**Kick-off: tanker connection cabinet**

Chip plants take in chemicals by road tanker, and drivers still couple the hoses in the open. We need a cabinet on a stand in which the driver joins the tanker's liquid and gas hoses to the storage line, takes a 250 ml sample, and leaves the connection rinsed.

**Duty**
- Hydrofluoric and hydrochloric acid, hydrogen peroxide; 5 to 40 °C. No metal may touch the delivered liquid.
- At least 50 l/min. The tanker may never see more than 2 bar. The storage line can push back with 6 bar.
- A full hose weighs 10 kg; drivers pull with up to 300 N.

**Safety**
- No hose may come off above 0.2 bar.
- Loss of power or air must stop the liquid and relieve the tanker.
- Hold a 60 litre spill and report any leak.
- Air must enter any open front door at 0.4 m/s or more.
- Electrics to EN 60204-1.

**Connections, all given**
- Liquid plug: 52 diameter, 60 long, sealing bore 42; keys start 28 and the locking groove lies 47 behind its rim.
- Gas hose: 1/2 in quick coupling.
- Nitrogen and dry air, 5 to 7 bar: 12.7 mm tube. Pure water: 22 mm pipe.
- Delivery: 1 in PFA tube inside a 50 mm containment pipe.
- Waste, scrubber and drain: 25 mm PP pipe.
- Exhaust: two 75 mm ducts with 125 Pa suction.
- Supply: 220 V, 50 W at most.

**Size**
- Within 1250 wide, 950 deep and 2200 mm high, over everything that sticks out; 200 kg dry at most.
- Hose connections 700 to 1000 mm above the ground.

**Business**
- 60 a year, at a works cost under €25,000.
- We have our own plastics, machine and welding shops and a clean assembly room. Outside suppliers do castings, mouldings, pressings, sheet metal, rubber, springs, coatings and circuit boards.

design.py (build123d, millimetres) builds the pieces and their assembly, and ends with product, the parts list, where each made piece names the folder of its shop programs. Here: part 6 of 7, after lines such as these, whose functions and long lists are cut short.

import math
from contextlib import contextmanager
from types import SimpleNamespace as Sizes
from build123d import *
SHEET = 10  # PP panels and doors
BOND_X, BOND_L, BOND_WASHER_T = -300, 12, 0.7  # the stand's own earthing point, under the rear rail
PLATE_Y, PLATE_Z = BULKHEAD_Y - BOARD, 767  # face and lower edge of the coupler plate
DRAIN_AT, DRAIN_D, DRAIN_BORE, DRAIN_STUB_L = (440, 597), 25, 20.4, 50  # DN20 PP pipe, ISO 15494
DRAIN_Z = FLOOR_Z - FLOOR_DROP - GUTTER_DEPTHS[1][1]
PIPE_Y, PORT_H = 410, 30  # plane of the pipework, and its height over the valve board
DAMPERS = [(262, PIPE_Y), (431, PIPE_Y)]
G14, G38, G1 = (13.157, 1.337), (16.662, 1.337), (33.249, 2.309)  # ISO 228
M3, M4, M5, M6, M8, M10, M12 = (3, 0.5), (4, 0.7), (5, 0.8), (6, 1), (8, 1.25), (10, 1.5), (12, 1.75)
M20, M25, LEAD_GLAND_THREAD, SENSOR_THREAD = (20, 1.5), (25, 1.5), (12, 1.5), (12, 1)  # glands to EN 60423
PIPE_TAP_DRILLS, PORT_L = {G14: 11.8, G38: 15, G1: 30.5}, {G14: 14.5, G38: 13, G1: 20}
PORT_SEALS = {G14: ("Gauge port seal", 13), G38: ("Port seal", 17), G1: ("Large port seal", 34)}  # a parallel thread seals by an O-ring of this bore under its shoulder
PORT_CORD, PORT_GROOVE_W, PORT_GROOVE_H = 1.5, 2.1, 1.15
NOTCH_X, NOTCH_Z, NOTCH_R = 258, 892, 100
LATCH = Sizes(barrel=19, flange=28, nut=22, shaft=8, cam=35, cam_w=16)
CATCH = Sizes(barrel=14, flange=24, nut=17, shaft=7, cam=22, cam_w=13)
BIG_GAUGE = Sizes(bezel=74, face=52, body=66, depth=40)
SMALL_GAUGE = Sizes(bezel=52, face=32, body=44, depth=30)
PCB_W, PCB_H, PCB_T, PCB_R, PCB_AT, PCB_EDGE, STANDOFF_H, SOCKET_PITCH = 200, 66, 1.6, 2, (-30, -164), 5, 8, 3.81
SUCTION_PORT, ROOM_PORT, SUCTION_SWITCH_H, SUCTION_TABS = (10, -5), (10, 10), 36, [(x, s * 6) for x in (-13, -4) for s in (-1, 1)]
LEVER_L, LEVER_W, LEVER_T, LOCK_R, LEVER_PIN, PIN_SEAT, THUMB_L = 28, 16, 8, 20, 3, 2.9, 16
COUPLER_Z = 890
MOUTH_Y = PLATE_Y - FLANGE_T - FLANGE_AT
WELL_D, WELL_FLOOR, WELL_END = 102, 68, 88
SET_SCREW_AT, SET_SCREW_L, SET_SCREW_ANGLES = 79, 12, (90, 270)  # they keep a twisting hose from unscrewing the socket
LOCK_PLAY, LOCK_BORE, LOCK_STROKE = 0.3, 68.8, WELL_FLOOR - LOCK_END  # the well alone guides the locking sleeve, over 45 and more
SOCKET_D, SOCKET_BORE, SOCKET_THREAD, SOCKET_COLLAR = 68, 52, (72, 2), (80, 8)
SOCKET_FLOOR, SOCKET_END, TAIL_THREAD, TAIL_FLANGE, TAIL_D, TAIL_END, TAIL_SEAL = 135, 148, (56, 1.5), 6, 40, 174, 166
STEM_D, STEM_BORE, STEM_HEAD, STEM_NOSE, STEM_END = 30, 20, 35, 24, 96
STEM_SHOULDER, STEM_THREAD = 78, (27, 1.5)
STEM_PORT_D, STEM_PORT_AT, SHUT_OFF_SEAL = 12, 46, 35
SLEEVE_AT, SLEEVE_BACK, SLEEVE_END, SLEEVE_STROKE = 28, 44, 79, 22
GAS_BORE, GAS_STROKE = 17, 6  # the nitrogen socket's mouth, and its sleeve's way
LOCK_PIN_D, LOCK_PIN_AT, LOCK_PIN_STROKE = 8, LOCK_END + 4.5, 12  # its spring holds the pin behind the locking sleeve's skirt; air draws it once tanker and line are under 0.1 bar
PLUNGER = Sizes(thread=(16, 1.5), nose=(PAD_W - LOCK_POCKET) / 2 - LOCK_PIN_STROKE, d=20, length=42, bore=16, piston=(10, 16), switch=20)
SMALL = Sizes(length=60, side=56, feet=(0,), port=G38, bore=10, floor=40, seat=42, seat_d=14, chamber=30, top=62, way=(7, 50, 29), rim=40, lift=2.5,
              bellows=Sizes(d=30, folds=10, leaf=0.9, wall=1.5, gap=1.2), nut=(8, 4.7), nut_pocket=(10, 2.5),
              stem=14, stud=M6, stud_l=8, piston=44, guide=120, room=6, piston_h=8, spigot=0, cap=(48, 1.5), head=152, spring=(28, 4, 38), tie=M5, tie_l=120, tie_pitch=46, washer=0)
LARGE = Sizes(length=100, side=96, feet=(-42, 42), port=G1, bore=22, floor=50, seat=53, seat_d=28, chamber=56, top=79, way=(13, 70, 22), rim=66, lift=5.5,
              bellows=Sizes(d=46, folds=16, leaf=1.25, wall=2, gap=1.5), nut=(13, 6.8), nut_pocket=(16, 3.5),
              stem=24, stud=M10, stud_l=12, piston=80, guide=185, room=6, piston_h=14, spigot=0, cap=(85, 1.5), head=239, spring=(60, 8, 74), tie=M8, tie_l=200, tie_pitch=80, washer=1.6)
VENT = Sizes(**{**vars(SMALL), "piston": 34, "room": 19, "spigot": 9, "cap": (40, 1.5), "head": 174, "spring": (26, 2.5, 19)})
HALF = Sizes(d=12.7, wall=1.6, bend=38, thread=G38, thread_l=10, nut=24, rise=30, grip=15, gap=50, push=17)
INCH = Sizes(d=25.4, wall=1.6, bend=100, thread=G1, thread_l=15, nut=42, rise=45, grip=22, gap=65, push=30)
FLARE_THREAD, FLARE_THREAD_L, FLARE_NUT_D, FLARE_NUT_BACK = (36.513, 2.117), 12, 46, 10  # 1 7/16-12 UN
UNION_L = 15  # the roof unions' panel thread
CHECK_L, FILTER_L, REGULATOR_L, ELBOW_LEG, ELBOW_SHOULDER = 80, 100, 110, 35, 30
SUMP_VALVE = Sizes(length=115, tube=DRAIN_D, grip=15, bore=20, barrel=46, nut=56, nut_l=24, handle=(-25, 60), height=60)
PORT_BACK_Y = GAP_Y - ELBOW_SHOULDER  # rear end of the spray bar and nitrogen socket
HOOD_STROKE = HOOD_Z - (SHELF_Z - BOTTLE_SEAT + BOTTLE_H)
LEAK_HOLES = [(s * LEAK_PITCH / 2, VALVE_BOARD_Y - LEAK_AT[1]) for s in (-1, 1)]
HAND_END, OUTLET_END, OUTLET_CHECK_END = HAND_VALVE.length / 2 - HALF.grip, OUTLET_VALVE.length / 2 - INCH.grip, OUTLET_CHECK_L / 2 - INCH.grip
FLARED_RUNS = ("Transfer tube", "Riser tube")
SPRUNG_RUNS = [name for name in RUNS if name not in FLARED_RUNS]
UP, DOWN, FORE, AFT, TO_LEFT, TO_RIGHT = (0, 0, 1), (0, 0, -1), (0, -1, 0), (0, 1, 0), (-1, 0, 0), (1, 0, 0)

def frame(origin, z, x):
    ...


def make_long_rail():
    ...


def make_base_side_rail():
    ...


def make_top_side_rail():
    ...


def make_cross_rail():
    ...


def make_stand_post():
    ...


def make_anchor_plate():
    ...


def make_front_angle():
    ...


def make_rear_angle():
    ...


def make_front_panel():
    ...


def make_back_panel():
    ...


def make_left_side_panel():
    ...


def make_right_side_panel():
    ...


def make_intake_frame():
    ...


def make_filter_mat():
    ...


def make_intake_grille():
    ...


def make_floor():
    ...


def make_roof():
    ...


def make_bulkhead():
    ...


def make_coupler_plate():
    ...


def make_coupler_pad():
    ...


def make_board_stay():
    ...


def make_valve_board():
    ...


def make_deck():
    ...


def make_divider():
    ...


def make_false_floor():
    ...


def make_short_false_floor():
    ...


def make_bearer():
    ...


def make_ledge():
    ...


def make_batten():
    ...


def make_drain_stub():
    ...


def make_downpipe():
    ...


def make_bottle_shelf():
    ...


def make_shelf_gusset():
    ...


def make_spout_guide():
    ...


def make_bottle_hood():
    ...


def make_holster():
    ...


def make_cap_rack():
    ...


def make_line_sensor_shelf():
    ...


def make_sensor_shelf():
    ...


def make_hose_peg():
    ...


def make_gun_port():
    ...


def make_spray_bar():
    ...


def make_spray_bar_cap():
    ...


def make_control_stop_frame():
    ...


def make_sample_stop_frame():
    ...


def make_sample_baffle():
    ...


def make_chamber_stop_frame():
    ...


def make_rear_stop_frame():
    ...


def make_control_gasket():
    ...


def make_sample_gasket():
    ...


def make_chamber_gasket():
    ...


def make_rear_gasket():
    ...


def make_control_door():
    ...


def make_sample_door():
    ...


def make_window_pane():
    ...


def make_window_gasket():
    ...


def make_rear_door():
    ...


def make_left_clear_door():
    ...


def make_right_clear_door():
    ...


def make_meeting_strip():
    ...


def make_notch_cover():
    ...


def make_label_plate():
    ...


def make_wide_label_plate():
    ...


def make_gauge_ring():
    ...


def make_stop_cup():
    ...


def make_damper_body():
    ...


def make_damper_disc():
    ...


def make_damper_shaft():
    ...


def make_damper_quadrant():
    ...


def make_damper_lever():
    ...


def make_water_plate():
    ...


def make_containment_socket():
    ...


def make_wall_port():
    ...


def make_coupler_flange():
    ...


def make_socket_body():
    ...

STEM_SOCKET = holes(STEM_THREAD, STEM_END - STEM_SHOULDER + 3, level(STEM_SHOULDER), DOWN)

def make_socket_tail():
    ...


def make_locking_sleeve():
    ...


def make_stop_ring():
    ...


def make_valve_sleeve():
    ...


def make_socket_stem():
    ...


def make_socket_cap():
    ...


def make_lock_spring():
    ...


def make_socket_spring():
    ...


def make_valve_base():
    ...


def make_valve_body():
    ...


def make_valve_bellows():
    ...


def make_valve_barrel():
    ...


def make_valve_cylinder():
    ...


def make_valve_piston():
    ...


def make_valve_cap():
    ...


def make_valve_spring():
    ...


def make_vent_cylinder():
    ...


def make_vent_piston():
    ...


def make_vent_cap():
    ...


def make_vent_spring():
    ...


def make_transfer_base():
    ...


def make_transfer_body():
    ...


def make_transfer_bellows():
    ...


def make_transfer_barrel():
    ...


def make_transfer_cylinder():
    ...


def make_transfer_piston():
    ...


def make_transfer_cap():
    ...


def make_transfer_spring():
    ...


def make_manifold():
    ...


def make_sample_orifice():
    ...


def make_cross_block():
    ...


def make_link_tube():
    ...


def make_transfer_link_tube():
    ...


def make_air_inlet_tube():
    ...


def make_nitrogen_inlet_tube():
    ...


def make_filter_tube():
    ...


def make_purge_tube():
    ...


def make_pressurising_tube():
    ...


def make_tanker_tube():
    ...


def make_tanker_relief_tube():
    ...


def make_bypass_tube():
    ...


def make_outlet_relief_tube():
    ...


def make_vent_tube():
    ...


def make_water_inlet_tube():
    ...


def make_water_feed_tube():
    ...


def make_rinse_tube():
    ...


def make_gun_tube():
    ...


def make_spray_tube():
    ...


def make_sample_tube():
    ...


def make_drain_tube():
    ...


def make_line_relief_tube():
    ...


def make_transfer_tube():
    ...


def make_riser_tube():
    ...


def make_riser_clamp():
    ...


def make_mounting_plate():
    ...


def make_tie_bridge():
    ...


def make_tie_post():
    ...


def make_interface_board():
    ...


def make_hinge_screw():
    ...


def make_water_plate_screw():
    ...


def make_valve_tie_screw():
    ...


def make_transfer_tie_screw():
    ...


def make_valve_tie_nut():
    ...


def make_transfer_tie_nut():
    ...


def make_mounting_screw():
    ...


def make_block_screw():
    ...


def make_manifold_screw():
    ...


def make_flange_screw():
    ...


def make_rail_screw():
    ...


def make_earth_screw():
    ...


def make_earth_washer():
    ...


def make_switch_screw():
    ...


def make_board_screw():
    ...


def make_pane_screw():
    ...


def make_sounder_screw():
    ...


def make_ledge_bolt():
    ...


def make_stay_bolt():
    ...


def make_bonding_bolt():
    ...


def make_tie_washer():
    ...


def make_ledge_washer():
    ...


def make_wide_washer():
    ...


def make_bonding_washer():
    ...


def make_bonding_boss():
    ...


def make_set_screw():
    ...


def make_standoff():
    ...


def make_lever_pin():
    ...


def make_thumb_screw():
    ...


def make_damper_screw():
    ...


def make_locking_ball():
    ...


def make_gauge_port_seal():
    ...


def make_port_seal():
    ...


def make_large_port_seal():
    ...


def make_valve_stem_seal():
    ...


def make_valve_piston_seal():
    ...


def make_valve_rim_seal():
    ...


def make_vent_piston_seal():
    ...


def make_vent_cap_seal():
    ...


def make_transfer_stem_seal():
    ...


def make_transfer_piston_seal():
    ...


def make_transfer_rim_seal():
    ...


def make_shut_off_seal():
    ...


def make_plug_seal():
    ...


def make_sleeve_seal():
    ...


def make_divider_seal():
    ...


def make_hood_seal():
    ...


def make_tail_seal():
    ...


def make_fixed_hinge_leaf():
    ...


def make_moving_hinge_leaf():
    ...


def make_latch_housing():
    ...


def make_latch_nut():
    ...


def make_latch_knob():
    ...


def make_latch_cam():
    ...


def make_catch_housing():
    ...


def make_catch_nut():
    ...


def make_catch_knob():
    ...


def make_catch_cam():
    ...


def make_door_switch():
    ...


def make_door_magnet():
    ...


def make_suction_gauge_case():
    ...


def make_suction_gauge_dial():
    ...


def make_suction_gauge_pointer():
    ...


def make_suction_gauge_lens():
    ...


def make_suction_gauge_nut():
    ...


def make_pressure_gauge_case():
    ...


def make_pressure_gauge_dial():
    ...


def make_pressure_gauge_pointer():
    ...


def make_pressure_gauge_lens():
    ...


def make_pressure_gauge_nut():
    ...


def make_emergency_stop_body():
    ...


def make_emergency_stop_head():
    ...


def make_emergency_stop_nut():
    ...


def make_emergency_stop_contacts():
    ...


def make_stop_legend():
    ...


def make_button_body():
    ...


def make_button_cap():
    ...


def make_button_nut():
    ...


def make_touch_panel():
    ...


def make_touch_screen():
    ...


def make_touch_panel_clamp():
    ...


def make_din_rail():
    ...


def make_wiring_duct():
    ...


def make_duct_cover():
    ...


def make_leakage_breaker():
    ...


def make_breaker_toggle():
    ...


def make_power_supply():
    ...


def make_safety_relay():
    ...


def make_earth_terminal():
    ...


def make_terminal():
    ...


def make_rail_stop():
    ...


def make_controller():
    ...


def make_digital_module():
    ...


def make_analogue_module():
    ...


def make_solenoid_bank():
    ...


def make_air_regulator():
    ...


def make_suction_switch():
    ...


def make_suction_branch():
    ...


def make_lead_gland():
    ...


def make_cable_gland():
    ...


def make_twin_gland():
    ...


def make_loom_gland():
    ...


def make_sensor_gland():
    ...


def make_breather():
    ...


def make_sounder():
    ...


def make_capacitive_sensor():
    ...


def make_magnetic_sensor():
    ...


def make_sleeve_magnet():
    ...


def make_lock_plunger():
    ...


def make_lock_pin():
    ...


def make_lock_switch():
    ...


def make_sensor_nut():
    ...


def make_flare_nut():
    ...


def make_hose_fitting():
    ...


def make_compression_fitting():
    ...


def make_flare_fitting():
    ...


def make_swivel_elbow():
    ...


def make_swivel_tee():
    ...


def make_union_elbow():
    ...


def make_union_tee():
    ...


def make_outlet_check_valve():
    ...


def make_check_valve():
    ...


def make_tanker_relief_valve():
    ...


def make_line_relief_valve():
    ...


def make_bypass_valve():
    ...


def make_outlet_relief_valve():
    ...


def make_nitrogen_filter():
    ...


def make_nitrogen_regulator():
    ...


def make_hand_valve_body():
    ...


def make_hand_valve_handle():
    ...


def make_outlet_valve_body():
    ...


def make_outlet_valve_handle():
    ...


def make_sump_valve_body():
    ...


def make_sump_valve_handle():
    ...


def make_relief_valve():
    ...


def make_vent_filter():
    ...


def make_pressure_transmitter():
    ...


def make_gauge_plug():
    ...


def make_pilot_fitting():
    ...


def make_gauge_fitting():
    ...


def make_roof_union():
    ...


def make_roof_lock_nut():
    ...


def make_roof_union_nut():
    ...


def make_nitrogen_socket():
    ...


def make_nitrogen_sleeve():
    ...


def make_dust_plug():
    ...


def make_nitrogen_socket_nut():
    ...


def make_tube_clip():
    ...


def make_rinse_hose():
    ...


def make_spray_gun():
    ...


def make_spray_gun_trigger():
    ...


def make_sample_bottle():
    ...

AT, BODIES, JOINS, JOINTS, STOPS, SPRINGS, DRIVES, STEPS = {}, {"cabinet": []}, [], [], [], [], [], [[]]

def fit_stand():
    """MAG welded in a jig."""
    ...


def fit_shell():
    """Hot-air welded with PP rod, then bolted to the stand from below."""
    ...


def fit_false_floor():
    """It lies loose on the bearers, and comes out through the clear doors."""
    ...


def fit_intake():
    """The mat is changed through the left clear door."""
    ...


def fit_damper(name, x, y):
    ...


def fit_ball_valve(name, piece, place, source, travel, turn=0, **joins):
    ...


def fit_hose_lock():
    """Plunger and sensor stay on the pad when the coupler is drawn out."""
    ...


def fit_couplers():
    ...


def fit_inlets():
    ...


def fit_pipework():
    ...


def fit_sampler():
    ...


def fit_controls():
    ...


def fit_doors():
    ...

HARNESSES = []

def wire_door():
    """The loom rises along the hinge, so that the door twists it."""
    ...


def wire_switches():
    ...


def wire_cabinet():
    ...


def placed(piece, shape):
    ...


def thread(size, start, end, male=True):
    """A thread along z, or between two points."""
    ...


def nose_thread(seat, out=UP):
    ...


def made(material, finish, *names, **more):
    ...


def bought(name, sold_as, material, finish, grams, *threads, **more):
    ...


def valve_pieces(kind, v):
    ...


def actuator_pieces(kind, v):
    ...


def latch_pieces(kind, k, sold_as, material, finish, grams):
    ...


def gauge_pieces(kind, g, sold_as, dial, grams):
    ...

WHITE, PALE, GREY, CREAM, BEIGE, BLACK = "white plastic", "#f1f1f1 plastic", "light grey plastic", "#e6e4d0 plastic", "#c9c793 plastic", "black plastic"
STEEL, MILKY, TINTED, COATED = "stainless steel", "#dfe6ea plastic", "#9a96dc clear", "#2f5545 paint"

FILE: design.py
SOLD = Sizes(
    hinge="friction hinge 40 x 40, glass-filled nylon, stainless pin, 0.5 N m, for M4",
    stop="mushroom emergency stop button 22 mm with hexagon nut, head 40, twist release, 2 NC",
    button="flat push button 22 mm, momentary, 1 NO, lit 24 V, for panels to 12 mm",
    panel="touch panel 4.3 inch, cut-out 103 x 69, 24 V 3 W",
    breaker="residual current breaker 2-pole C6 30 mA 230 V",
    gun="pure water spray gun, PFA, 1/2 in",
    plunger="pneumatic locking cylinder, bore 16, plain pin 8, stroke 12, out by its spring of 15 N, magnetic piston, M16 x 1.5, 316",
    duct="slotted wiring duct 25 x 60 x 240 with cover",
    union="bulkhead compression union 1/2 in tube, 316, M20 x 1.5",
    socket="quick coupling socket 1/2 in with shut-off, PVDF, FFKM seals, no wetted metal, panel mount, G3/8",
    cock="PFA ball valve 1/2 in, compression ends, with foot, 7 bar",
    outlet="PFA ball valve 1 in, flare ends, with foot, 7 bar",
    sump="PP true-union ball valve DN20 with spring-return lever, shut at rest, fusion sockets 25, 10 bar",
)
PIECES = {
    **made("mild steel S235", "white paint", "Long rail", "Base side rail", "Top side rail", "Cross rail", "Stand post", "Anchor plate", "Front angle", "Rear angle"),
    **made("PP", WHITE, "Floor", "Roof", "Left side panel", "Right side panel", "Front panel", "Back panel", "Bulkhead", "Coupler plate", "Coupler pad", "Valve board", "Deck", "Divider",
           "False floor", "Short false floor", "Bearer", "Ledge", "Batten", "Drain stub", "Downpipe", "Bottle shelf", "Shelf gusset", "Spout guide", "Holster", "Cap rack", "Hose peg", "Intake frame", "Intake grille",
           "Gun port", "Spray bar", "Spray bar cap", "Control stop frame", "Sample stop frame", "Rear stop frame", "Gauge ring", "Stop cup", "Tie bridge", "Tie post", "Board stay",
           "Wall port", "Containment socket", "Sample baffle"),
    **made("PP", WHITE, "Sensor shelf", threads=[thread(SENSOR_THREAD, (*at, 0), (*at, -SHEET), False) for at in LEAK_HOLES]),
    **made("PP", WHITE, "Line sensor shelf", threads=[thread(SENSOR_THREAD, (0, -PORT_H, 0), (0, -PORT_H, -SHEET), False)]),
    **made("PP", BLACK, "Chamber stop frame"),
    **made("PP", PALE, "Control door", "Sample door", "Rear door"),
    **made("PVC", TINTED, "Left clear door", "Right clear door", "Meeting strip", "Notch cover"),
    **made("PVC", "clear", "Window pane"),
    **made("foam", "black rubber", "Chamber gasket", "Window gasket", "Filter mat"),
    **made("foam", GREY, "Control gasket", "Sample gasket", "Rear gasket"),
    **made("PP", "#c8c000 plastic", "Label plate", "Wide label plate"),
    **made("PP", BEIGE, "Damper body", "Damper disc", "Damper shaft", "Damper quadrant", "Damper lever"),
    **made("PVC", WHITE, "Water plate"),
    **made("PVDF", WHITE, "Locking sleeve", "Socket cap", "Cross block"),
    **made("PP", WHITE, "Coupler flange", threads=[thread(SOCKET_THREAD, WELL_FLOOR, WELL_END, False)]),
    **made("PVDF", WHITE, "Socket body", threads=[thread(SOCKET_THREAD, WELL_FLOOR + 2, WELL_END), thread(TAIL_THREAD, SOCKET_FLOOR, SOCKET_END, False)]),
    **made("PVDF", WHITE, "Socket tail", threads=[thread(TAIL_THREAD, SOCKET_FLOOR, SOCKET_END), thread(STEM_THREAD, STEM_SHOULDER, STEM_SHOULDER + STEM_SOCKET.thread_l, False)]),
    **made("PVDF", WHITE, "Socket stem", threads=[thread(STEM_THREAD, STEM_SHOULDER, STEM_END)]),
    **made("PVDF", WHITE, "Stop ring", flexible=True),
    **made("PTFE", WHITE, "Valve sleeve", "Manifold", "Sample orifice", "Bottle hood"),
    **made("stainless steel 304", COATED, "Lock spring", "Socket spring"),
    **valve_pieces("Valve", SMALL),
    **valve_pieces("Transfer", LARGE),
    **actuator_pieces("Vent", VENT),
    **made("PFA", MILKY, *SPRUNG_RUNS, flexible=True),
    **made("PFA", MILKY, "Link tube"),
    **made("PP", WHITE, "Riser clamp"),
    **made("PFA", MILKY, "Transfer link tube", *FLARED_RUNS, set=True),  # flared once their nuts are on
    **made("galvanised steel DX51D", "zinc steel", "Mounting plate"),
    **made("FR4", "green plastic", "Interface board"),
    **{name: {"bought": size, "material": "stainless steel 316", "finish": STEEL} for name, size in {
        "Hinge screw": "ISO10642 M4x14", "Water plate screw": "ISO10642 M4x20", "Valve tie screw": "ISO4762 M5x120", "Transfer tie screw": "ISO4762 M8x200",
        "Mounting screw": "ISO4762 M5x20", "Block screw": "ISO4762 M5x60", "Flange screw": "ISO7380 M10x50", "Rail screw": "ISO7045 M4x6", "Switch screw": "ISO7045 M3x12",
        "Board screw": "ISO7045 M3x6", "Earth screw": "ISO7045 M4x8", "Pane screw": "TAPPING 2.9x13", "Ledge bolt": "ISO4017 M8x25", "Stay bolt": "ISO4017 M8x35",
        "Sounder screw": "TAPPING 2.9x9.5", "Manifold screw": "ISO4762 M5x70", "Bonding bolt": "ISO4017 M6x10", "Valve tie nut": "ISO4032 M5", "Transfer tie nut": "ISO4032 M8",
        "Tie washer": "ISO7089 M8"}.items()},
    **{name: {"bought": f"ORING {bore}x2", "material": material, "finish": "black rubber"} for name, bore, material in (
        ("Valve stem seal", 10, "rubber FKM"), ("Valve piston seal", 40, "rubber FKM"), ("Transfer stem seal", 20, "rubber FKM"), ("Transfer piston seal", 76, "rubber FKM"),
        ("Vent piston seal", 30, "rubber FKM"), ("Vent cap seal", 31, "rubber FKM"), ("Valve rim seal", 37, "rubber FFKM"), ("Transfer rim seal", 63, "rubber FFKM"),
        ("Hood seal", 12, "rubber FFKM"), ("Sleeve seal", 39, "rubber FFKM"), ("Plug seal", 38, "rubber FFKM"), ("Tail seal", 37, "rubber FFKM"), ("Divider seal", 12, "rubber FKM"))},
    **bought("Shut-off seal", "O-ring 25 x 2, FFKM", "rubber FFKM", "black rubber", 0.6),
    **{name: {"bought": f"ORING {bore}x{PORT_CORD}", "material": "rubber FFKM", "finish": "black rubber"} for name, bore in PORT_SEALS.values()},
    **bought("Earth washer", "serrated lock washer 4.3, DIN 6798 A", "stainless steel 316", STEEL, 0.15),
    **bought("Bonding washer", "serrated lock washer 6.4, DIN 6798 A", "stainless steel 316", STEEL, 0.35),
    **bought("Bonding boss", "weld-on earthing boss 16 x 12, M6", "stainless steel 316", STEEL, 16, thread(M6, 0, BOND_L, False)),
    **bought("Ledge washer", "thick washer 8.4 x 21 x 4, DIN 7349", "stainless steel 316", STEEL, 9.2),
    **bought("Wide washer", "large washer 5.3 x 15 x 1.2, DIN 9021", "stainless steel 316", STEEL, 1.5),
    **bought("Set screw", "cup-point set screw M6 x 12, ISO 4029", "stainless steel 316", STEEL, 1.8, thread(M6, 0, -SET_SCREW_L)),
    **bought("Lever pin", "grooved pin 3 x 16, ISO 8740", "stainless steel 316", STEEL, 0.9),
    **bought("Standoff", "hexagon standoff M3 x 8, male-female", "brass", "nickel", 1.6, thread((3, 0.5), 0, -5), thread((3, 0.5), STANDOFF_H, STANDOFF_H - 6, False)),
    **bought("Thumb screw", "knurled thumb screw M4 x 16, PVDF", "PVDF", BLACK, 1, thread(M4, 0, -THUMB_L)),
    **bought("Damper screw", "knurled thumb screw M4 x 16, stainless with a black head", "stainless steel 316", BLACK, 2.5, thread(M4, 0, -THUMB_L)),
    **bought("Locking ball", "PEEK ball 10 mm", "PEEK", CREAM, 0.7),
    **bought("Fixed hinge leaf", SOLD.hinge, "PA6-GF30", BLACK, 12),
    **bought("Moving hinge leaf", SOLD.hinge, "PA6-GF30", BLACK, 6),
    **latch_pieces("Latch", LATCH, "quarter-turn knob latch 19 mm, cam 35, grip 20, PVDF", "PVDF", BLACK, (11, 1.3, 21, 3)),
    **latch_pieces("Catch", CATCH, "quarter-turn wing catch 14 mm, cam 22, grip 20", "PP-GF30", CREAM, (4, 0.5, 9, 1.3)),
    **bought("Door switch", "sealed coded magnetic safety door switch 30 x 11, 2 NO reed contacts, 24 V 0.5 A, with 4-core lead", "PP", GREY, 4),
    **bought("Door magnet", "potted coded magnet 30 x 11 for a reed door contact, range 20", "PP", GREY, 5),
    **gauge_pieces("Suction", BIG_GAUGE, "panel differential gauge 74, 0 to 500 Pa, 4 mm push-in", "#a9a9dc paint", 150),
    **gauge_pieces("Pressure", SMALL_GAUGE, "panel pressure gauge 52, 0 to 7 bar, 4 mm push-in", "white paint", 70),
    **bought("Emergency stop body", SOLD.stop, "PA6", BLACK, 14, thread((22, 1.5), -0.5, -13)),
    **bought("Emergency stop head", SOLD.stop, "PA6", "red plastic", 14),
    **bought("Emergency stop nut", SOLD.stop, "PA6", GREY, 4, thread((22, 1.5), 0, -6, False)),
    **bought("Emergency stop contacts", SOLD.stop, "PA6", GREY, 28),
    **bought("Stop legend", "yellow legend disc 60 for a 22 mm emergency stop", "PC", "yellow plastic", 3),
    **bought("Button body", SOLD.button, "PA6", GREY, 16, thread((22, 1), 0, -20)),
    **bought("Button cap", SOLD.button, "PC", WHITE, 2),
    **bought("Button nut", SOLD.button, "PA6", GREY, 1, thread((22, 1), 0, -4, False)),
    **bought("Touch panel", SOLD.panel, "PC-ABS V0", "dark grey plastic", 190),
    **bought("Touch screen", SOLD.panel, "PET", "#eedcf2 plastic", 10),
    **bought("Touch panel clamp", SOLD.panel, "PC-ABS V0", "dark grey plastic", 20),
    **bought("DIN rail", "top-hat rail 35 x 7.5 x 240", "steel", "zinc steel", 95),
    **bought("Wiring duct", SOLD.duct, "PVC", GREY, 42),
    **bought("Duct cover", SOLD.duct, "PVC", GREY, 16),
    **bought("Leakage breaker", SOLD.breaker, "PC V0", GREY, 195),
    **bought("Breaker toggle", SOLD.breaker, "PC V0", "blue plastic", 5),
    **bought("Power supply", "rail power supply 230 V to 24 V 2.5 A 60 W, with two 0 V terminals", "PC V0", "dark grey plastic", 300),
    **bought("Safety relay", "two-channel safety relay with monitored reset, 3 NO, 45 wide, 24 V 2 W", "PC V0", "yellow plastic", 180),
    **bought("Earth terminal", "four-conductor earthing rail terminal 2.5 mm2", "PA6 V0", "green plastic", 20),
    **bought("Terminal", "feed-through screw terminal for 35 mm rail, 2.5 mm2, 24 A", "PA6 V0", GREY, 8),
    **bought("Rail stop", "end stop for 35 mm rail", "PA6", "dark grey plastic", 7),
    **bought("Controller", "compact PLC, 14 inputs, 10 transistor outputs, 24 V 6 W", "PC V0", GREY, 415),
    **bought("Digital module", "PLC output module, 8 out in two groups with separate feeds and one 0 V, 50 wide, 24 V", "PC V0", GREY, 180),
    **bought("Analogue module", "PLC module with 4 inputs 4-20 mA that feed two-wire transmitters, 45 wide, 24 V 3 W", "PC V0", GREY, 180),
    **bought("Solenoid bank", "manifold of 9 pilot solenoid valves 3/2, closed at rest, 24 V 0.4 W, 4 mm push-in", "aluminium", "aluminium", 450),
    **bought("Air regulator", "air filter-regulator 0.5 to 7 bar, 1/2 in compression fitting, push-in outlets, with foot", "aluminium", "aluminium", 260),
    **bought("Suction switch", "differential pressure switch 20 to 300 Pa, 2 NO, 24 V, low side M5, high side open, with foot", "PC", GREY, 60,
             thread(M5, (*SUCTION_PORT, SUCTION_SWITCH_H), (*SUCTION_PORT, SUCTION_SWITCH_H - 6), False)),
    **bought("Suction branch", "push-in pneumatic Y fitting M5, swivelling, 2 x 4 mm tube, PP, 10 bar", "PP", GREY, 4, thread(M5, 0, -4)),
    **bought("Lead gland", "cable gland M12 x 1.5 for cables of 3 to 6.5, PVDF and FKM, IP68", "PVDF", CREAM, 7, thread(LEAD_GLAND_THREAD, 0, -8)),
    **bought("Cable gland", "cable gland M20 x 1.5 for cables of 5 to 9, nylon, IP68", "PA6", GREY, 12, thread(M20, 0, -8)),
    **bought("Twin gland", "cable gland M20 x 1.5 with an insert for 2 x 4 mm, PVDF and FKM, IP68", "PVDF", CREAM, 18, thread(M20, 0, -8)),
    **bought("Loom gland", "cable gland M20 x 1.5 with an insert for up to 6 x 4 mm, PVDF and FKM, IP68", "PVDF", CREAM, 18, thread(M20, 0, -8)),
    **bought("Sensor gland", "cable gland M25 x 1.5 with an insert for 8 x 4 mm, PVDF and FKM, IP68", "PVDF", CREAM, 26, thread(M25, 0, -8)),
    **bought("Breather", "open vent plug M20 x 1.5 without membrane, nylon, splash-proof", "PA6", GREY, 7, thread(M20, 0, -8)),
    **bought("Sounder", "piezo buzzer 30 with flange and 2.8 tabs, 24 V 15 mA, 95 dB", "ABS", BLACK, 9),
    **bought("Capacitive sensor", "capacitive sensor M12, PTFE housing, PNP 24 V, NO or NC as set", "PTFE", WHITE, 20, thread(SENSOR_THREAD, 0, 55)),
    **bought("Magnetic sensor", "magnetic proximity sensor M12, PVDF housing, PNP 24 V, NO", "PVDF", CREAM, 20, thread(SENSOR_THREAD, 0, 55)),
    **bought("Sleeve magnet", "ring magnet 51 x 44 x 4, plastic-bonded ferrite, magnetised radially", "ferrite", BLACK, 7.5),
    **bought("Lock plunger", SOLD.plunger, "stainless steel 316", STEEL, 110, thread(PLUNGER.thread, 0, -PLUNGER.nose), thread(M5, PLUNGER.length, PLUNGER.length - 6, False)),
    **bought("Lock pin", SOLD.plunger, "stainless steel 316", STEEL, 32),
    **bought("Lock switch", "magnetic cylinder switch with band clamp for a barrel of 20, PNP 24 V, NO, IP68, with lead", "PP", BLACK, 5),
    **bought("Sensor nut", "PTFE lock nut M12 x 1", "PTFE", WHITE, 1.2, thread(SENSOR_THREAD, 0, -4, False)),
    **bought("Compression fitting", "PFA compression fitting with gripper ring, 1/2 in tube x G3/8 male, 8 bar", "PFA", MILKY, 20, thread(G38, 0, -HALF.thread_l)),
    **bought("Flare fitting", "PFA flare fitting 1 in tube x G1 male", "PFA", MILKY, 60, thread(G1, 0, -INCH.thread_l), nose_thread(INCH.rise - INCH.grip)),
    **bought("Flare nut", "PVDF flare nut 1 in, ribbed, tightened by hand", "PVDF", CREAM, 45, thread(FLARE_THREAD, -FLARE_NUT_BACK, 2, False)),
    **bought("Hose fitting", "PVDF hose nipple with clamping nut, 1/2 in hose x G3/8 male", "PVDF", CREAM, 20, thread(G38, 0, -HALF.thread_l)),
    **bought("Swivel elbow", "PFA swivel elbow with union nut, 1/2 in compression x G3/8 male", "PFA", MILKY, 50, thread(G38, -ELBOW_SHOULDER, -ELBOW_SHOULDER - HALF.thread_l)),
    **bought("Swivel tee", "PFA swivel run tee with union nut, 1/2 in compression x G3/8 male", "PFA", MILKY, 65, thread(G38, -ELBOW_SHOULDER, -ELBOW_SHOULDER - HALF.thread_l)),
    **bought("Union elbow", "PFA compression union elbow 1/2 in tube", "PFA", MILKY, 50),
    **bought("Union tee", "PFA compression union tee 1/2 in tube", "PFA", MILKY, 65),
    **bought("Outlet check valve", "PFA check valve 1 in, flare ends, no wetted metal, 7 bar, opens at 0.1 bar", "PFA", MILKY, 240, *(nose_thread(OUTLET_CHECK_END, end) for end in (UP, DOWN))),
    **bought("Check valve", "PFA check valve, 1/2 in compression to G3/8 male, 7 bar", "PFA", MILKY, 90, thread(G38, 0, -HALF.thread_l)),
    **bought("Tanker relief valve", "PFA in-line relief valve, G3/8 male to 1/2 in compression, set to 1.7 bar", "PFA", MILKY, 90, thread(G38, 0, -HALF.thread_l)),
    **bought("Line relief valve", "PFA in-line relief valve, G3/8 male to 1/2 in compression, set to 7 bar", "PFA", MILKY, 90, thread(G38, 0, -HALF.thread_l)),
    **bought("Outlet relief valve", "PFA in-line relief valve, 1/2 in compression ends, set to 7 bar", "PFA", MILKY, 90),
    **bought("Bypass valve", "PFA in-line check valve, 1/2 in compression ends, 7 bar, opens at 0.2 bar", "PFA", MILKY, 90),
    **bought("Nitrogen filter", "PTFE membrane gas filter 1/2 in, compression ends, 3 nm, 300 slm", "PFA", MILKY, 150),
    **bought("Nitrogen regulator", "nitrogen regulator 1/2 in, 10 bar in, 0.2 to 2 bar out, 316, with 2 mm inlet restrictor, foot and compression ends", "stainless steel 316", STEEL, 900),
    **bought("Hand valve body", SOLD.cock, "PFA", MILKY, 170),
    **bought("Hand valve handle", SOLD.cock, "PVDF", "blue plastic", 20),
    **bought("Outlet valve body", SOLD.outlet, "PFA", MILKY, 300, *(nose_thread(OUTLET_END, end) for end in (TO_LEFT, TO_RIGHT))),
    **bought("Outlet valve handle", SOLD.outlet, "PVDF", "blue plastic", 55),
    **bought("Sump valve body", SOLD.sump, "PP", "#22221c plastic", 170),
    **bought("Sump valve handle", SOLD.sump, "PP", "#e07814 plastic", 25),
    **bought("Relief valve", "relief valve G3/8, set to 1.7 bar, 316", "stainless steel 316", STEEL, 220, thread(G38, 0, -HALF.thread_l)),
    **bought("Vent filter", "PTFE vent filter capsule 1/2 in, compression ends", "PFA", MILKY, 150),
    **bought("Pressure transmitter", "pressure transmitter G1/4, PTFE wetted, 0 to 10 bar, 4-20 mA, M12", "PTFE", GREY, 60, thread(G14, 0, -12)),
    **bought("Gauge plug", "PVDF plug G1/4", "PVDF", CREAM, 5, thread(G14, 0, -HALF.thread_l)),
    **bought("Pilot fitting", "push-in pneumatic fitting M5, 4 mm tube, PP, 10 bar", "PP", GREY, 1.5, thread((5, 0.8), 0, -4)),
    **bought("Gauge fitting", "push-in pneumatic fitting G1/4, 4 mm tube, PP, 10 bar", "PP", GREY, 4, thread(G14, 0, -8)),
    **bought("Roof union", SOLD.union, "stainless steel 316", STEEL, 95, thread(M20, 0, -UNION_L), thread((18, 1.27), -UNION_L, -24)),
    **bought("Roof lock nut", SOLD.union, "stainless steel 316", STEEL, 9, thread(M20, 0, -4, False)),
    **bought("Roof union nut", SOLD.union, "stainless steel 316", STEEL, 30, thread((18, 1.27), -UNION_L, -24, False)),
    **bought("Nitrogen socket", SOLD.socket, "PVDF", CREAM, 58, thread((24, 1.5), 0, PLATE_Y - PORT_BACK_Y),
             thread(G38, PLATE_Y - PORT_BACK_Y, PLATE_Y - PORT_BACK_Y + PORT_L[G38], False)),
    **bought("Nitrogen sleeve", SOLD.socket, "PVDF", CREAM, 15),
    **bought("Nitrogen socket nut", SOLD.socket, "PVDF", CREAM, 5.5, thread((24, 1.5), 0, -7, False)),
    **bought("Dust plug", "dust plug for a quick coupling socket of 1/2 in", "PP", "blue plastic", 12),
    **bought("Tube clip", "PP snap-in tube clip 1/2 in, stand-off 30", "PP", GREY, 5),
    **bought("Rinse hose", "water hose 1/2 in, 6 m, coiled", "TPE", BLACK, 400),
    **bought("Spray gun", SOLD.gun, "PFA", WHITE, 155),
    **bought("Spray gun trigger", SOLD.gun, "PFA", WHITE, 15),
    **bought("Sample bottle", "PFA sample bottle 250 ml", "PFA", MILKY, 75),
}


if __name__ == "__main__":
    fit_stand()
    fit_shell()
    for damper, (x, y) in zip(("left damper", "right damper"), DAMPERS):
        fit_damper(damper, x, y)
    fit_false_floor()
    fit_intake()
    sump_z = DRAIN_Z - DRAIN_STUB_L + SUMP_VALVE.grip - SUMP_VALVE.length / 2
    fit_ball_valve("sump cock", "Sump valve", frame((*DRAIN_AT, sump_z), AFT, DOWN), DOWN, 40, turn=-90, weld="Drain stub-1")  # socket fusion; its spring holds it shut
    fit_hose_lock()
    fit_couplers()
    fit_inlets()
    fit_pipework()
    fit_sampler()
    fit_controls()
    wire_cabinet()
    fit_doors()
    wire_door()
    wire_switches()

    assembly = Compound(children=[
        *placed("Long rail", make_long_rail()),  # Long rail
        *placed("Base side rail", make_base_side_rail()),  # Base side rail
        *placed("Top side rail", make_top_side_rail()),  # Top side rail
        *placed("Cross rail", make_cross_rail()),  # Cross rail
        *placed("Stand post", make_stand_post()),  # Stand post
        *placed("Anchor plate", make_anchor_plate()),  # Anchor plate
        *placed("Front angle", make_front_angle()),  # Front angle
        *placed("Rear angle", make_rear_angle()),  # Rear angle
        *placed("Floor", make_floor()),  # Floor
        *placed("Roof", make_roof()),  # Roof
        *placed("Left side panel", make_left_side_panel()),  # Left side panel
        *placed("Right side panel", make_right_side_panel()),  # Right side panel
        *placed("Front panel", make_front_panel()),  # Front panel
        *placed("Back panel", make_back_panel()),  # Back panel
        *placed("Bulkhead", make_bulkhead()),  # Bulkhead
        *placed("Coupler plate", make_coupler_plate()),  # Coupler plate
        *placed("Coupler pad", make_coupler_pad()),  # Coupler pad
        *placed("Board stay", make_board_stay()),  # Board stay
        *placed("Valve board", make_valve_board()),  # Valve board
        *placed("Deck", make_deck()),  # Deck
        *placed("Divider", make_divider()),  # Divider
        *placed("False floor", make_false_floor()),  # False floor
        *placed("Short false floor", make_short_false_floor()),  # Short false floor
        *placed("Bearer", make_bearer()),  # Bearer
        *placed("Ledge", make_ledge()),  # Ledge
        *placed("Batten", make_batten()),  # Batten
        *placed("Drain stub", make_drain_stub()),  # Drain stub
        *placed("Downpipe", make_downpipe()),  # Downpipe
        *placed("Bottle shelf", make_bottle_shelf()),  # Bottle shelf
        *placed("Shelf gusset", make_shelf_gusset()),  # Shelf gusset
        *placed("Spout guide", make_spout_guide()),  # Spout guide
        *placed("Bottle hood", make_bottle_hood()),  # Bottle hood
        *placed("Wall port", make_wall_port()),  # Wall port
        *placed("Holster", make_holster()),  # Holster
        *placed("Cap rack", make_cap_rack()),  # Cap rack
        *placed("Line sensor shelf", make_line_sensor_shelf()),  # Line sensor shelf
        *placed("Intake frame", make_intake_frame()),  # Intake frame
        *placed("Filter mat", make_filter_mat()),  # Filter mat
        *placed("Intake grille", make_intake_grille()),  # Intake grille
        *placed("Sensor shelf", make_sensor_shelf()),  # Sensor shelf
        *placed("Hose peg", make_hose_peg()),  # Hose peg
        *placed("Gun port", make_gun_port()),  # Gun port
        *placed("Spray bar", make_spray_bar()),  # Spray bar
        *placed("Spray bar cap", make_spray_bar_cap()),  # Spray bar cap
        *placed("Control stop frame", make_control_stop_frame()),  # Control stop frame
        *placed("Sample stop frame", make_sample_stop_frame()),  # Sample stop frame
        *placed("Sample baffle", make_sample_baffle()),  # Sample baffle
        *placed("Chamber stop frame", make_chamber_stop_frame()),  # Chamber stop frame
        *placed("Rear stop frame", make_rear_stop_frame()),  # Rear stop frame
        *placed("Gauge ring", make_gauge_ring()),  # Gauge ring
        *placed("Stop cup", make_stop_cup()),  # Stop cup
        *placed("Tie bridge", make_tie_bridge()),  # Tie bridge

        *placed("Tie post", make_tie_post()),  # Tie post
        *placed("Control door", make_control_door()),  # Control door
        *placed("Sample door", make_sample_door()),  # Sample door
        *placed("Rear door", make_rear_door()),  # Rear door
        *placed("Left clear door", make_left_clear_door()),  # Left clear door
        *placed("Right clear door", make_right_clear_door()),  # Right clear door
        *placed("Meeting strip", make_meeting_strip()),  # Meeting strip
        *placed("Notch cover", make_notch_cover()),  # Notch cover
        *placed("Window pane", make_window_pane()),  # Window pane
        *placed("Chamber gasket", make_chamber_gasket()),  # Chamber gasket
        *placed("Control gasket", make_control_gasket()),  # Control gasket
        *placed("Sample gasket", make_sample_gasket()),  # Sample gasket
        *placed("Rear gasket", make_rear_gasket()),  # Rear gasket
        *placed("Window gasket", make_window_gasket()),  # Window gasket
        *placed("Label plate", make_label_plate()),  # Label plate
        *placed("Wide label plate", make_wide_label_plate()),  # Wide label plate
        *placed("Damper body", make_damper_body()),  # Damper body
        *placed("Damper disc", make_damper_disc()),  # Damper disc
        *placed("Damper shaft", make_damper_shaft()),  # Damper shaft
        *placed("Damper quadrant", make_damper_quadrant()),  # Damper quadrant
        *placed("Damper lever", make_damper_lever()),  # Damper lever
        *placed("Water plate", make_water_plate()),  # Water plate
        *placed("Containment socket", make_containment_socket()),  # Containment socket
        *placed("Locking sleeve", make_locking_sleeve()),  # Locking sleeve
        *placed("Cross block", make_cross_block()),  # Cross block
        *placed("Coupler flange", make_coupler_flange()),  # Coupler flange
        *placed("Socket body", make_socket_body()),  # Socket body
        *placed("Socket tail", make_socket_tail()),  # Socket tail
        *placed("Socket cap", make_socket_cap()),  # Socket cap
        *placed("Socket stem", make_socket_stem()),  # Socket stem
        *placed("Valve sleeve", make_valve_sleeve()),  # Valve sleeve
        *placed("Manifold", make_manifold()),  # Manifold
        *placed("Sample orifice", make_sample_orifice()),  # Sample orifice
        *placed("Lock spring", make_lock_spring()),  # Lock spring
        *placed("Socket spring", make_socket_spring()),  # Socket spring
        *placed("Valve base", make_valve_base()),  # Valve base
        *placed("Valve body", make_valve_body()),  # Valve body
        *placed("Valve bellows", make_valve_bellows()),  # Valve bellows
        *placed("Valve barrel", make_valve_barrel()),  # Valve barrel
        *placed("Valve piston", make_valve_piston()),  # Valve piston
        *placed("Valve cylinder", make_valve_cylinder()),  # Valve cylinder
        *placed("Valve cap", make_valve_cap()),  # Valve cap
        *placed("Valve spring", make_valve_spring()),  # Valve spring
        *placed("Vent piston", make_vent_piston()),  # Vent piston
        *placed("Vent cylinder", make_vent_cylinder()),  # Vent cylinder
        *placed("Vent cap", make_vent_cap()),  # Vent cap
        *placed("Vent spring", make_vent_spring()),  # Vent spring
        *placed("Transfer base", make_transfer_base()),  # Transfer base
        *placed("Transfer body", make_transfer_body()),  # Transfer body
        *placed("Transfer bellows", make_transfer_bellows()),  # Transfer bellows
        *placed("Transfer barrel", make_transfer_barrel()),  # Transfer barrel
        *placed("Transfer piston", make_transfer_piston()),  # Transfer piston
        *placed("Transfer cylinder", make_transfer_cylinder()),  # Transfer cylinder
        *placed("Transfer cap", make_transfer_cap()),  # Transfer cap
        *placed("Transfer spring", make_transfer_spring()),  # Transfer spring
        *placed("Air inlet tube", make_air_inlet_tube()),  # Air inlet tube
        *placed("Nitrogen inlet tube", make_nitrogen_inlet_tube()),  # Nitrogen inlet tube
        *placed("Filter tube", make_filter_tube()),  # Filter tube
        *placed("Purge tube", make_purge_tube()),  # Purge tube
        *placed("Pressurising tube", make_pressurising_tube()),  # Pressurising tube
        *placed("Tanker tube", make_tanker_tube()),  # Tanker tube
        *placed("Tanker relief tube", make_tanker_relief_tube()),  # Tanker relief tube
        *placed("Bypass tube", make_bypass_tube()),  # Bypass tube
        *placed("Outlet relief tube", make_outlet_relief_tube()),  # Outlet relief tube
        *placed("Vent tube", make_vent_tube()),  # Vent tube
        *placed("Water inlet tube", make_water_inlet_tube()),  # Water inlet tube
        *placed("Water feed tube", make_water_feed_tube()),  # Water feed tube
        *placed("Rinse tube", make_rinse_tube()),  # Rinse tube
        *placed("Gun tube", make_gun_tube()),  # Gun tube
        *placed("Spray tube", make_spray_tube()),  # Spray tube
        *placed("Sample tube", make_sample_tube()),  # Sample tube
        *placed("Drain tube", make_drain_tube()),  # Drain tube
        *placed("Line relief tube", make_line_relief_tube()),  # Line relief tube
        *placed("Transfer tube", make_transfer_tube()),  # Transfer tube
        *placed("Riser tube", make_riser_tube()),  # Riser tube
        *placed("Link tube", make_link_tube()),  # Link tube
        *placed("Transfer link tube", make_transfer_link_tube()),  # Transfer link tube
        *placed("Mounting plate", make_mounting_plate()),  # Mounting plate
        *placed("Interface board", make_interface_board()),  # Interface board
        *placed("Hinge screw", make_hinge_screw()),  # Hinge screw
        *placed("Water plate screw", make_water_plate_screw()),  # Water plate screw
        *placed("Valve tie screw", make_valve_tie_screw()),  # Valve tie screw
        *placed("Valve tie nut", make_valve_tie_nut()),  # Valve tie nut
        *placed("Transfer tie screw", make_transfer_tie_screw()),  # Transfer tie screw
        *placed("Transfer tie nut", make_transfer_tie_nut()),  # Transfer tie nut
        *placed("Tie washer", make_tie_washer()),  # Tie washer
        *placed("Mounting screw", make_mounting_screw()),  # Mounting screw
        *placed("Block screw", make_block_screw()),  # Block screw
        *placed("Manifold screw", make_manifold_screw()),  # Manifold screw
        *placed("Flange screw", make_flange_screw()),  # Flange screw
        *placed("Rail screw", make_rail_screw()),  # Rail screw
        *placed("Earth screw", make_earth_screw()),  # Earth screw
        *placed("Earth washer", make_earth_washer()),  # Earth washer
        *placed("Switch screw", make_switch_screw()),  # Switch screw
        *placed("Board screw", make_board_screw()),  # Board screw
        *placed("Pane screw", make_pane_screw()),  # Pane screw
        *placed("Sounder screw", make_sounder_screw()),  # Sounder screw
        *placed("Ledge bolt", make_ledge_bolt()),  # Ledge bolt
        *placed("Stay bolt", make_stay_bolt()),  # Stay bolt
        *placed("Ledge washer", make_ledge_washer()),  # Ledge washer
        *placed("Wide washer", make_wide_washer()),  # Wide washer
        *placed("Bonding boss", make_bonding_boss()),  # Bonding boss
        *placed("Bonding washer", make_bonding_washer()),  # Bonding washer
        *placed("Bonding bolt", make_bonding_bolt()),  # Bonding bolt
        *placed("Set screw", make_set_screw()),  # Set screw
        *placed("Lever pin", make_lever_pin()),  # Lever pin
        *placed("Valve stem seal", make_valve_stem_seal()),  # Valve stem seal
        *placed("Valve piston seal", make_valve_piston_seal()),  # Valve piston seal
        *placed("Valve rim seal", make_valve_rim_seal()),  # Valve rim seal
        *placed("Vent piston seal", make_vent_piston_seal()),  # Vent piston seal
        *placed("Vent cap seal", make_vent_cap_seal()),  # Vent cap seal
        *placed("Transfer stem seal", make_transfer_stem_seal()),  # Transfer stem seal
        *placed("Transfer piston seal", make_transfer_piston_seal()),  # Transfer piston seal
        *placed("Transfer rim seal", make_transfer_rim_seal()),  # Transfer rim seal
        *placed("Shut-off seal", make_shut_off_seal()),  # Shut-off seal
        *placed("Plug seal", make_plug_seal()),  # Plug seal
        *placed("Sleeve seal", make_sleeve_seal()),  # Sleeve seal
        *placed("Tail seal", make_tail_seal()),  # Tail seal
        *placed("Divider seal", make_divider_seal()),  # Divider seal
        *placed("Hood seal", make_hood_seal()),  # Hood seal
        *placed("Gauge port seal", make_gauge_port_seal()),  # Gauge port seal
        *placed("Port seal", make_port_seal()),  # Port seal
        *placed("Large port seal", make_large_port_seal()),  # Large port seal
        *placed("Door magnet", make_door_magnet()),  # Door magnet
        *placed("Standoff", make_standoff()),  # Standoff
        *placed("Thumb screw", make_thumb_screw()),  # Thumb screw
        *placed("Damper screw", make_damper_screw()),  # Damper screw
        *placed("Locking ball", make_locking_ball()),  # Locking ball
        *placed("Stop ring", make_stop_ring()),  # Stop ring
        *placed("Fixed hinge leaf", make_fixed_hinge_leaf()),  # Fixed hinge leaf
        *placed("Moving hinge leaf", make_moving_hinge_leaf()),  # Moving hinge leaf
        *placed("Latch housing", make_latch_housing()),  # Latch housing
        *placed("Latch nut", make_latch_nut()),  # Latch nut
        *placed("Latch knob", make_latch_knob()),  # Latch knob
        *placed("Latch cam", make_latch_cam()),  # Latch cam
        *placed("Catch housing", make_catch_housing()),  # Catch housing
        *placed("Catch nut", make_catch_nut()),  # Catch nut
        *placed("Catch knob", make_catch_knob()),  # Catch knob
        *placed("Catch cam", make_catch_cam()),  # Catch cam
        *placed("Door switch", make_door_switch()),  # Door switch
        *placed("Suction gauge case", make_suction_gauge_case()),  # Suction gauge case
        *placed("Suction gauge dial", make_suction_gauge_dial()),  # Suction gauge dial
        *placed("Suction gauge pointer", make_suction_gauge_pointer()),  # Suction gauge pointer
        *placed("Suction gauge lens", make_suction_gauge_lens()),  # Suction gauge lens
        *placed("Suction gauge nut", make_suction_gauge_nut()),  # Suction gauge nut
        *placed("Pressure gauge case", make_pressure_gauge_case()),  # Pressure gauge case
        *placed("Pressure gauge dial", make_pressure_gauge_dial()),  # Pressure gauge dial
        *placed("Pressure gauge pointer", make_pressure_gauge_pointer()),  # Pressure gauge pointer
        *placed("Pressure gauge lens", make_pressure_gauge_lens()),  # Pressure gauge lens
        *placed("Pressure gauge nut", make_pressure_gauge_nut()),  # Pressure gauge nut
        *placed("Emergency stop body", make_emergency_stop_body()),  # Emergency stop body
        *placed("Emergency stop head", make_emergency_stop_head()),  # Emergency stop head
        *placed("Emergency stop nut", make_emergency_stop_nut()),  # Emergency stop nut
        *placed("Emergency stop contacts", make_emergency_stop_contacts()),  # Emergency stop contacts
        *placed("Stop legend", make_stop_legend()),  # Stop legend
        *placed("Button body", make_button_body()),  # Button body
        *placed("Button cap", make_button_cap()),  # Button cap
        *placed("Button nut", make_button_nut()),  # Button nut
        *placed("Touch panel", make_touch_panel()),  # Touch panel
        *placed("Touch screen", make_touch_screen()),  # Touch screen
        *placed("Touch panel clamp", make_touch_panel_clamp()),  # Touch panel clamp
        *placed("DIN rail", make_din_rail()),  # DIN rail
        *placed("Wiring duct", make_wiring_duct()),  # Wiring duct
        *placed("Duct cover", make_duct_cover()),  # Duct cover
        *placed("Leakage breaker", make_leakage_breaker()),  # Leakage breaker
        *placed("Breaker toggle", make_breaker_toggle()),  # Breaker toggle
        *placed("Power supply", make_power_supply()),  # Power supply
        *placed("Safety relay", make_safety_relay()),  # Safety relay
        *placed("Earth terminal", make_earth_terminal()),  # Earth terminal
        *placed("Terminal", make_terminal()),  # Terminal
        *placed("Rail stop", make_rail_stop()),  # Rail stop
        *placed("Controller", make_controller()),  # Controller
        *placed("Digital module", make_digital_module()),  # Digital module
        *placed("Analogue module", make_analogue_module()),  # Analogue module
        *placed("Solenoid bank", make_solenoid_bank()),  # Solenoid bank
        *placed("Air regulator", make_air_regulator()),  # Air regulator
        *placed("Suction switch", make_suction_switch()),  # Suction switch
        *placed("Suction branch", make_suction_branch()),  # Suction branch
        *placed("Lead gland", make_lead_gland()),  # Lead gland
        *placed("Cable gland", make_cable_gland()),  # Cable gland
        *placed("Twin gland", make_twin_gland()),  # Twin gland
        *placed("Loom gland", make_loom_gland()),  # Loom gland
        *placed("Sensor gland", make_sensor_gland()),  # Sensor gland
        *placed("Breather", make_breather()),  # Breather
        *placed("Sounder", make_sounder()),  # Sounder
        *placed("Capacitive sensor", make_capacitive_sensor()),  # Capacitive sensor
        *placed("Magnetic sensor", make_magnetic_sensor()),  # Magnetic sensor
        *placed("Sleeve magnet", make_sleeve_magnet()),  # Sleeve magnet
        *placed("Lock plunger", make_lock_plunger()),  # Lock plunger
        *placed("Lock pin", make_lock_pin()),  # Lock pin
        *placed("Lock switch", make_lock_switch()),  # Lock switch
        *placed("Sensor nut", make_sensor_nut()),  # Sensor nut
        *placed("Compression fitting", make_compression_fitting()),  # Compression fitting
        *placed("Flare fitting", make_flare_fitting()),  # Flare fitting
        *placed("Flare nut", make_flare_nut()),  # Flare nut
        *placed("Hose fitting", make_hose_fitting()),  # Hose fitting
        *placed("Swivel elbow", make_swivel_elbow()),  # Swivel elbow
        *placed("Swivel tee", make_swivel_tee()),  # Swivel tee
        *placed("Union elbow", make_union_elbow()),  # Union elbow
        *placed("Union tee", make_union_tee()),  # Union tee
        *placed("Outlet check valve", make_outlet_check_valve()),  # Outlet check valve
        *placed("Check valve", make_check_valve()),  # Check valve
        *placed("Tanker relief valve", make_tanker_relief_valve()),  # Tanker relief valve
        *placed("Line relief valve", make_line_relief_valve()),  # Line relief valve
        *placed("Outlet relief valve", make_outlet_relief_valve()),  # Outlet relief valve
        *placed("Bypass valve", make_bypass_valve()),  # Bypass valve
        *placed("Nitrogen filter", make_nitrogen_filter()),  # Nitrogen filter
        *placed("Nitrogen regulator", make_nitrogen_regulator()),  # Nitrogen regulator
        *placed("Hand valve body", make_hand_valve_body()),  # Hand valve body
        *placed("Hand valve handle", make_hand_valve_handle()),  # Hand valve handle
        *placed("Outlet valve body", make_outlet_valve_body()),  # Outlet valve body
        *placed("Outlet valve handle", make_outlet_valve_handle()),  # Outlet valve handle
        *placed("Sump valve body", make_sump_valve_body()),  # Sump valve body
        *placed("Sump valve handle", make_sump_valve_handle()),  # Sump valve handle
        *placed("Relief valve", make_relief_valve()),  # Relief valve
        *placed("Vent filter", make_vent_filter()),  # Vent filter
        *placed("Pressure transmitter", make_pressure_transmitter()),  # Pressure transmitter
        *placed("Gauge plug", make_gauge_plug()),  # Gauge plug
        *placed("Pilot fitting", make_pilot_fitting()),  # Pilot fitting
        *placed("Gauge fitting", make_gauge_fitting()),  # Gauge fitting
        *placed("Roof union", make_roof_union()),  # Roof union
        *placed("Roof lock nut", make_roof_lock_nut()),  # Roof lock nut
        *placed("Roof union nut", make_roof_union_nut()),  # Roof union nut
        *placed("Nitrogen socket", make_nitrogen_socket()),  # Nitrogen socket
        *placed("Nitrogen sleeve", make_nitrogen_sleeve()),  # Nitrogen sleeve
        *placed("Nitrogen socket nut", make_nitrogen_socket_nut()),  # Nitrogen socket nut
        *placed("Dust plug", make_dust_plug()),  # Dust plug
        *placed("Tube clip", make_tube_clip()),  # Tube clip
        *placed("Riser clamp", make_riser_clamp()),  # Riser clamp
        *placed("Rinse hose", make_rinse_hose()),  # Rinse hose
        *placed("Spray gun", make_spray_gun()),  # Spray gun
        *placed("Spray gun trigger", make_spray_gun_trigger()),  # Spray gun trigger
        *placed("Sample bottle", make_sample_bottle()),  # Sample bottle
    ])

    catches = [j["name"] for j in JOINTS if "catch" in j["name"]] + ["control door latch", "sample door latch"]
    first = {"right clear door": 110, "left notch cover": 120, "right notch cover": 120, "control door": 100, "sample door": 120}
    inlet = [-NOTCH_X, MOUTH_Y + STEM_PORT_AT, COUPLER_Z]
    product = {
        "name": "Chemical connection cabinet with stand",
        "yearly": 60,
        "pieces": PIECES,
        "bodies": BODIES,
        "joins": JOINS,
        "joints": JOINTS,
        "stops": STOPS,
        "springs": SPRINGS,
        "drives": DRIVES,
        "tools": [{"on": "Socket body-1", "at": [-NOTCH_X, MOUTH_Y, COUPLER_Z], "payload_kg": 10}],  # the plug and its full hose
        "stands": False,  # anchored to the floor with four M12 bolts
        "mounted": [f"Anchor plate-{k}" for k in range(1, 5)],
        "order": STEPS[0],
        # Supplies and loads
        # 220 V 50 Hz 0.3 A: rear roof gland, leakage breaker, power supply; earth to the earth terminal, rail and mounting plate.
        # The site bonds the stand at the boss under its rear rail.
        # Nitrogen is regulated to 1.4 bar; supply and tanker each have a relief of 1.7, the liquid line one of 7 on either side of the transfer valve.
        # Pilot air is set to 5 bar; pure water may have 2 to 4 bar.
        # The tanker's vent is piped to the upper rear port, for the scrubber; its relief, the filter's bypass and the outlet's relief to the lower one, for the scrubber's catch pot.
        # The line's drain and relief leave by the left port, and the sample box's wash by the downpipe, for acid waste.
        # 24 V 1 A of 2.5 A: fused on the interface board; controller and modules 10 W, touch panel 3 W, two safety relays 4 W, sensors and lamps 3 W.
        # Eight solenoids of 0.4 W: digital module, fed through the safety relays and returned to the supply's 0 V; 4 mm hoses to the valves. Without them the vent opens and the rest shut.
        # The ninth draws the lock pin: a controller output, on only while the valves are off and both transmitters read under 0.1 bar.
        # First safety relay, for all valves: suction switch (set to 40 Pa), four door switches, the two leak relays and the emergency stop each break both of its monitored channels.
        # Second safety relay, for the sample, spray, drain and rinse valves: the sample door's switch. Either leak sensor (NC) drops both leak relays.
        # Each safety relay's second contact tells the controller of a trip; after a reset it waits for START.
        # Buttons, doors, suction, coupler, lock, empty-line and leak sensors: controller inputs. Button lamps and sounder: controller outputs.
        # The plant's permit, tank-full and alarm signals, 24 V: middle roof gland, five terminals, controller.
        # Two pressure transmitters: 4-20 mA through the bulkhead glands to the analogue module, which feeds them from the board's sensor supply.
        "harnesses": HARNESSES,
        "show": [
            {"move": {**dict.fromkeys(catches, 90), **{j["name"]: 45 for j in JOINTS if "damper" in j["name"]}}, "seconds": 0.5},
            {"move": first, "seconds": 1.2},
            {"move": {"left clear door": 100, "lock pin": LOCK_PIN_STROKE, "bottle hood": HOOD_STROKE}, "seconds": 0.8},
            {"move": {"locking sleeve": LOCK_STROKE, "valve sleeve": SLEEVE_STROKE, "nitrogen sleeve": GAS_STROKE}, "seconds": 0.5},
            {"move": {"locking sleeve": 0, "nitrogen sleeve": 0, "left clear door": 0}, "seconds": 0.8},
            {"move": {"lock pin": 0, "right clear door": 0, "control door": 0, "sample door": 0}, "seconds": 1},
            {"move": {name: 0 for name in catches if "notch" not in name}, "seconds": 0.4},
            {"move": {"start button": 2, "purge valve": SMALL.lift}, "seconds": 0.3},
            {"move": {"start button": 0, "purge valve": 0, "pressurising valve": SMALL.lift, "sample valve": SMALL.lift}, "seconds": 0.3},
            {"move": {"sample valve": 0, "transfer valve": LARGE.lift}, "seconds": 0.5},
            {"move": {"transfer valve": 0, "pressurising valve": 0}, "seconds": 0.5},
            {"move": dict.fromkeys(("vent valve", "drain valve", "sample valve"), SMALL.lift), "seconds": 0.3},
            {"move": {"sample valve": 0, "rinse valve": SMALL.lift, "spray valve": SMALL.lift}, "seconds": 0.3},
        ],
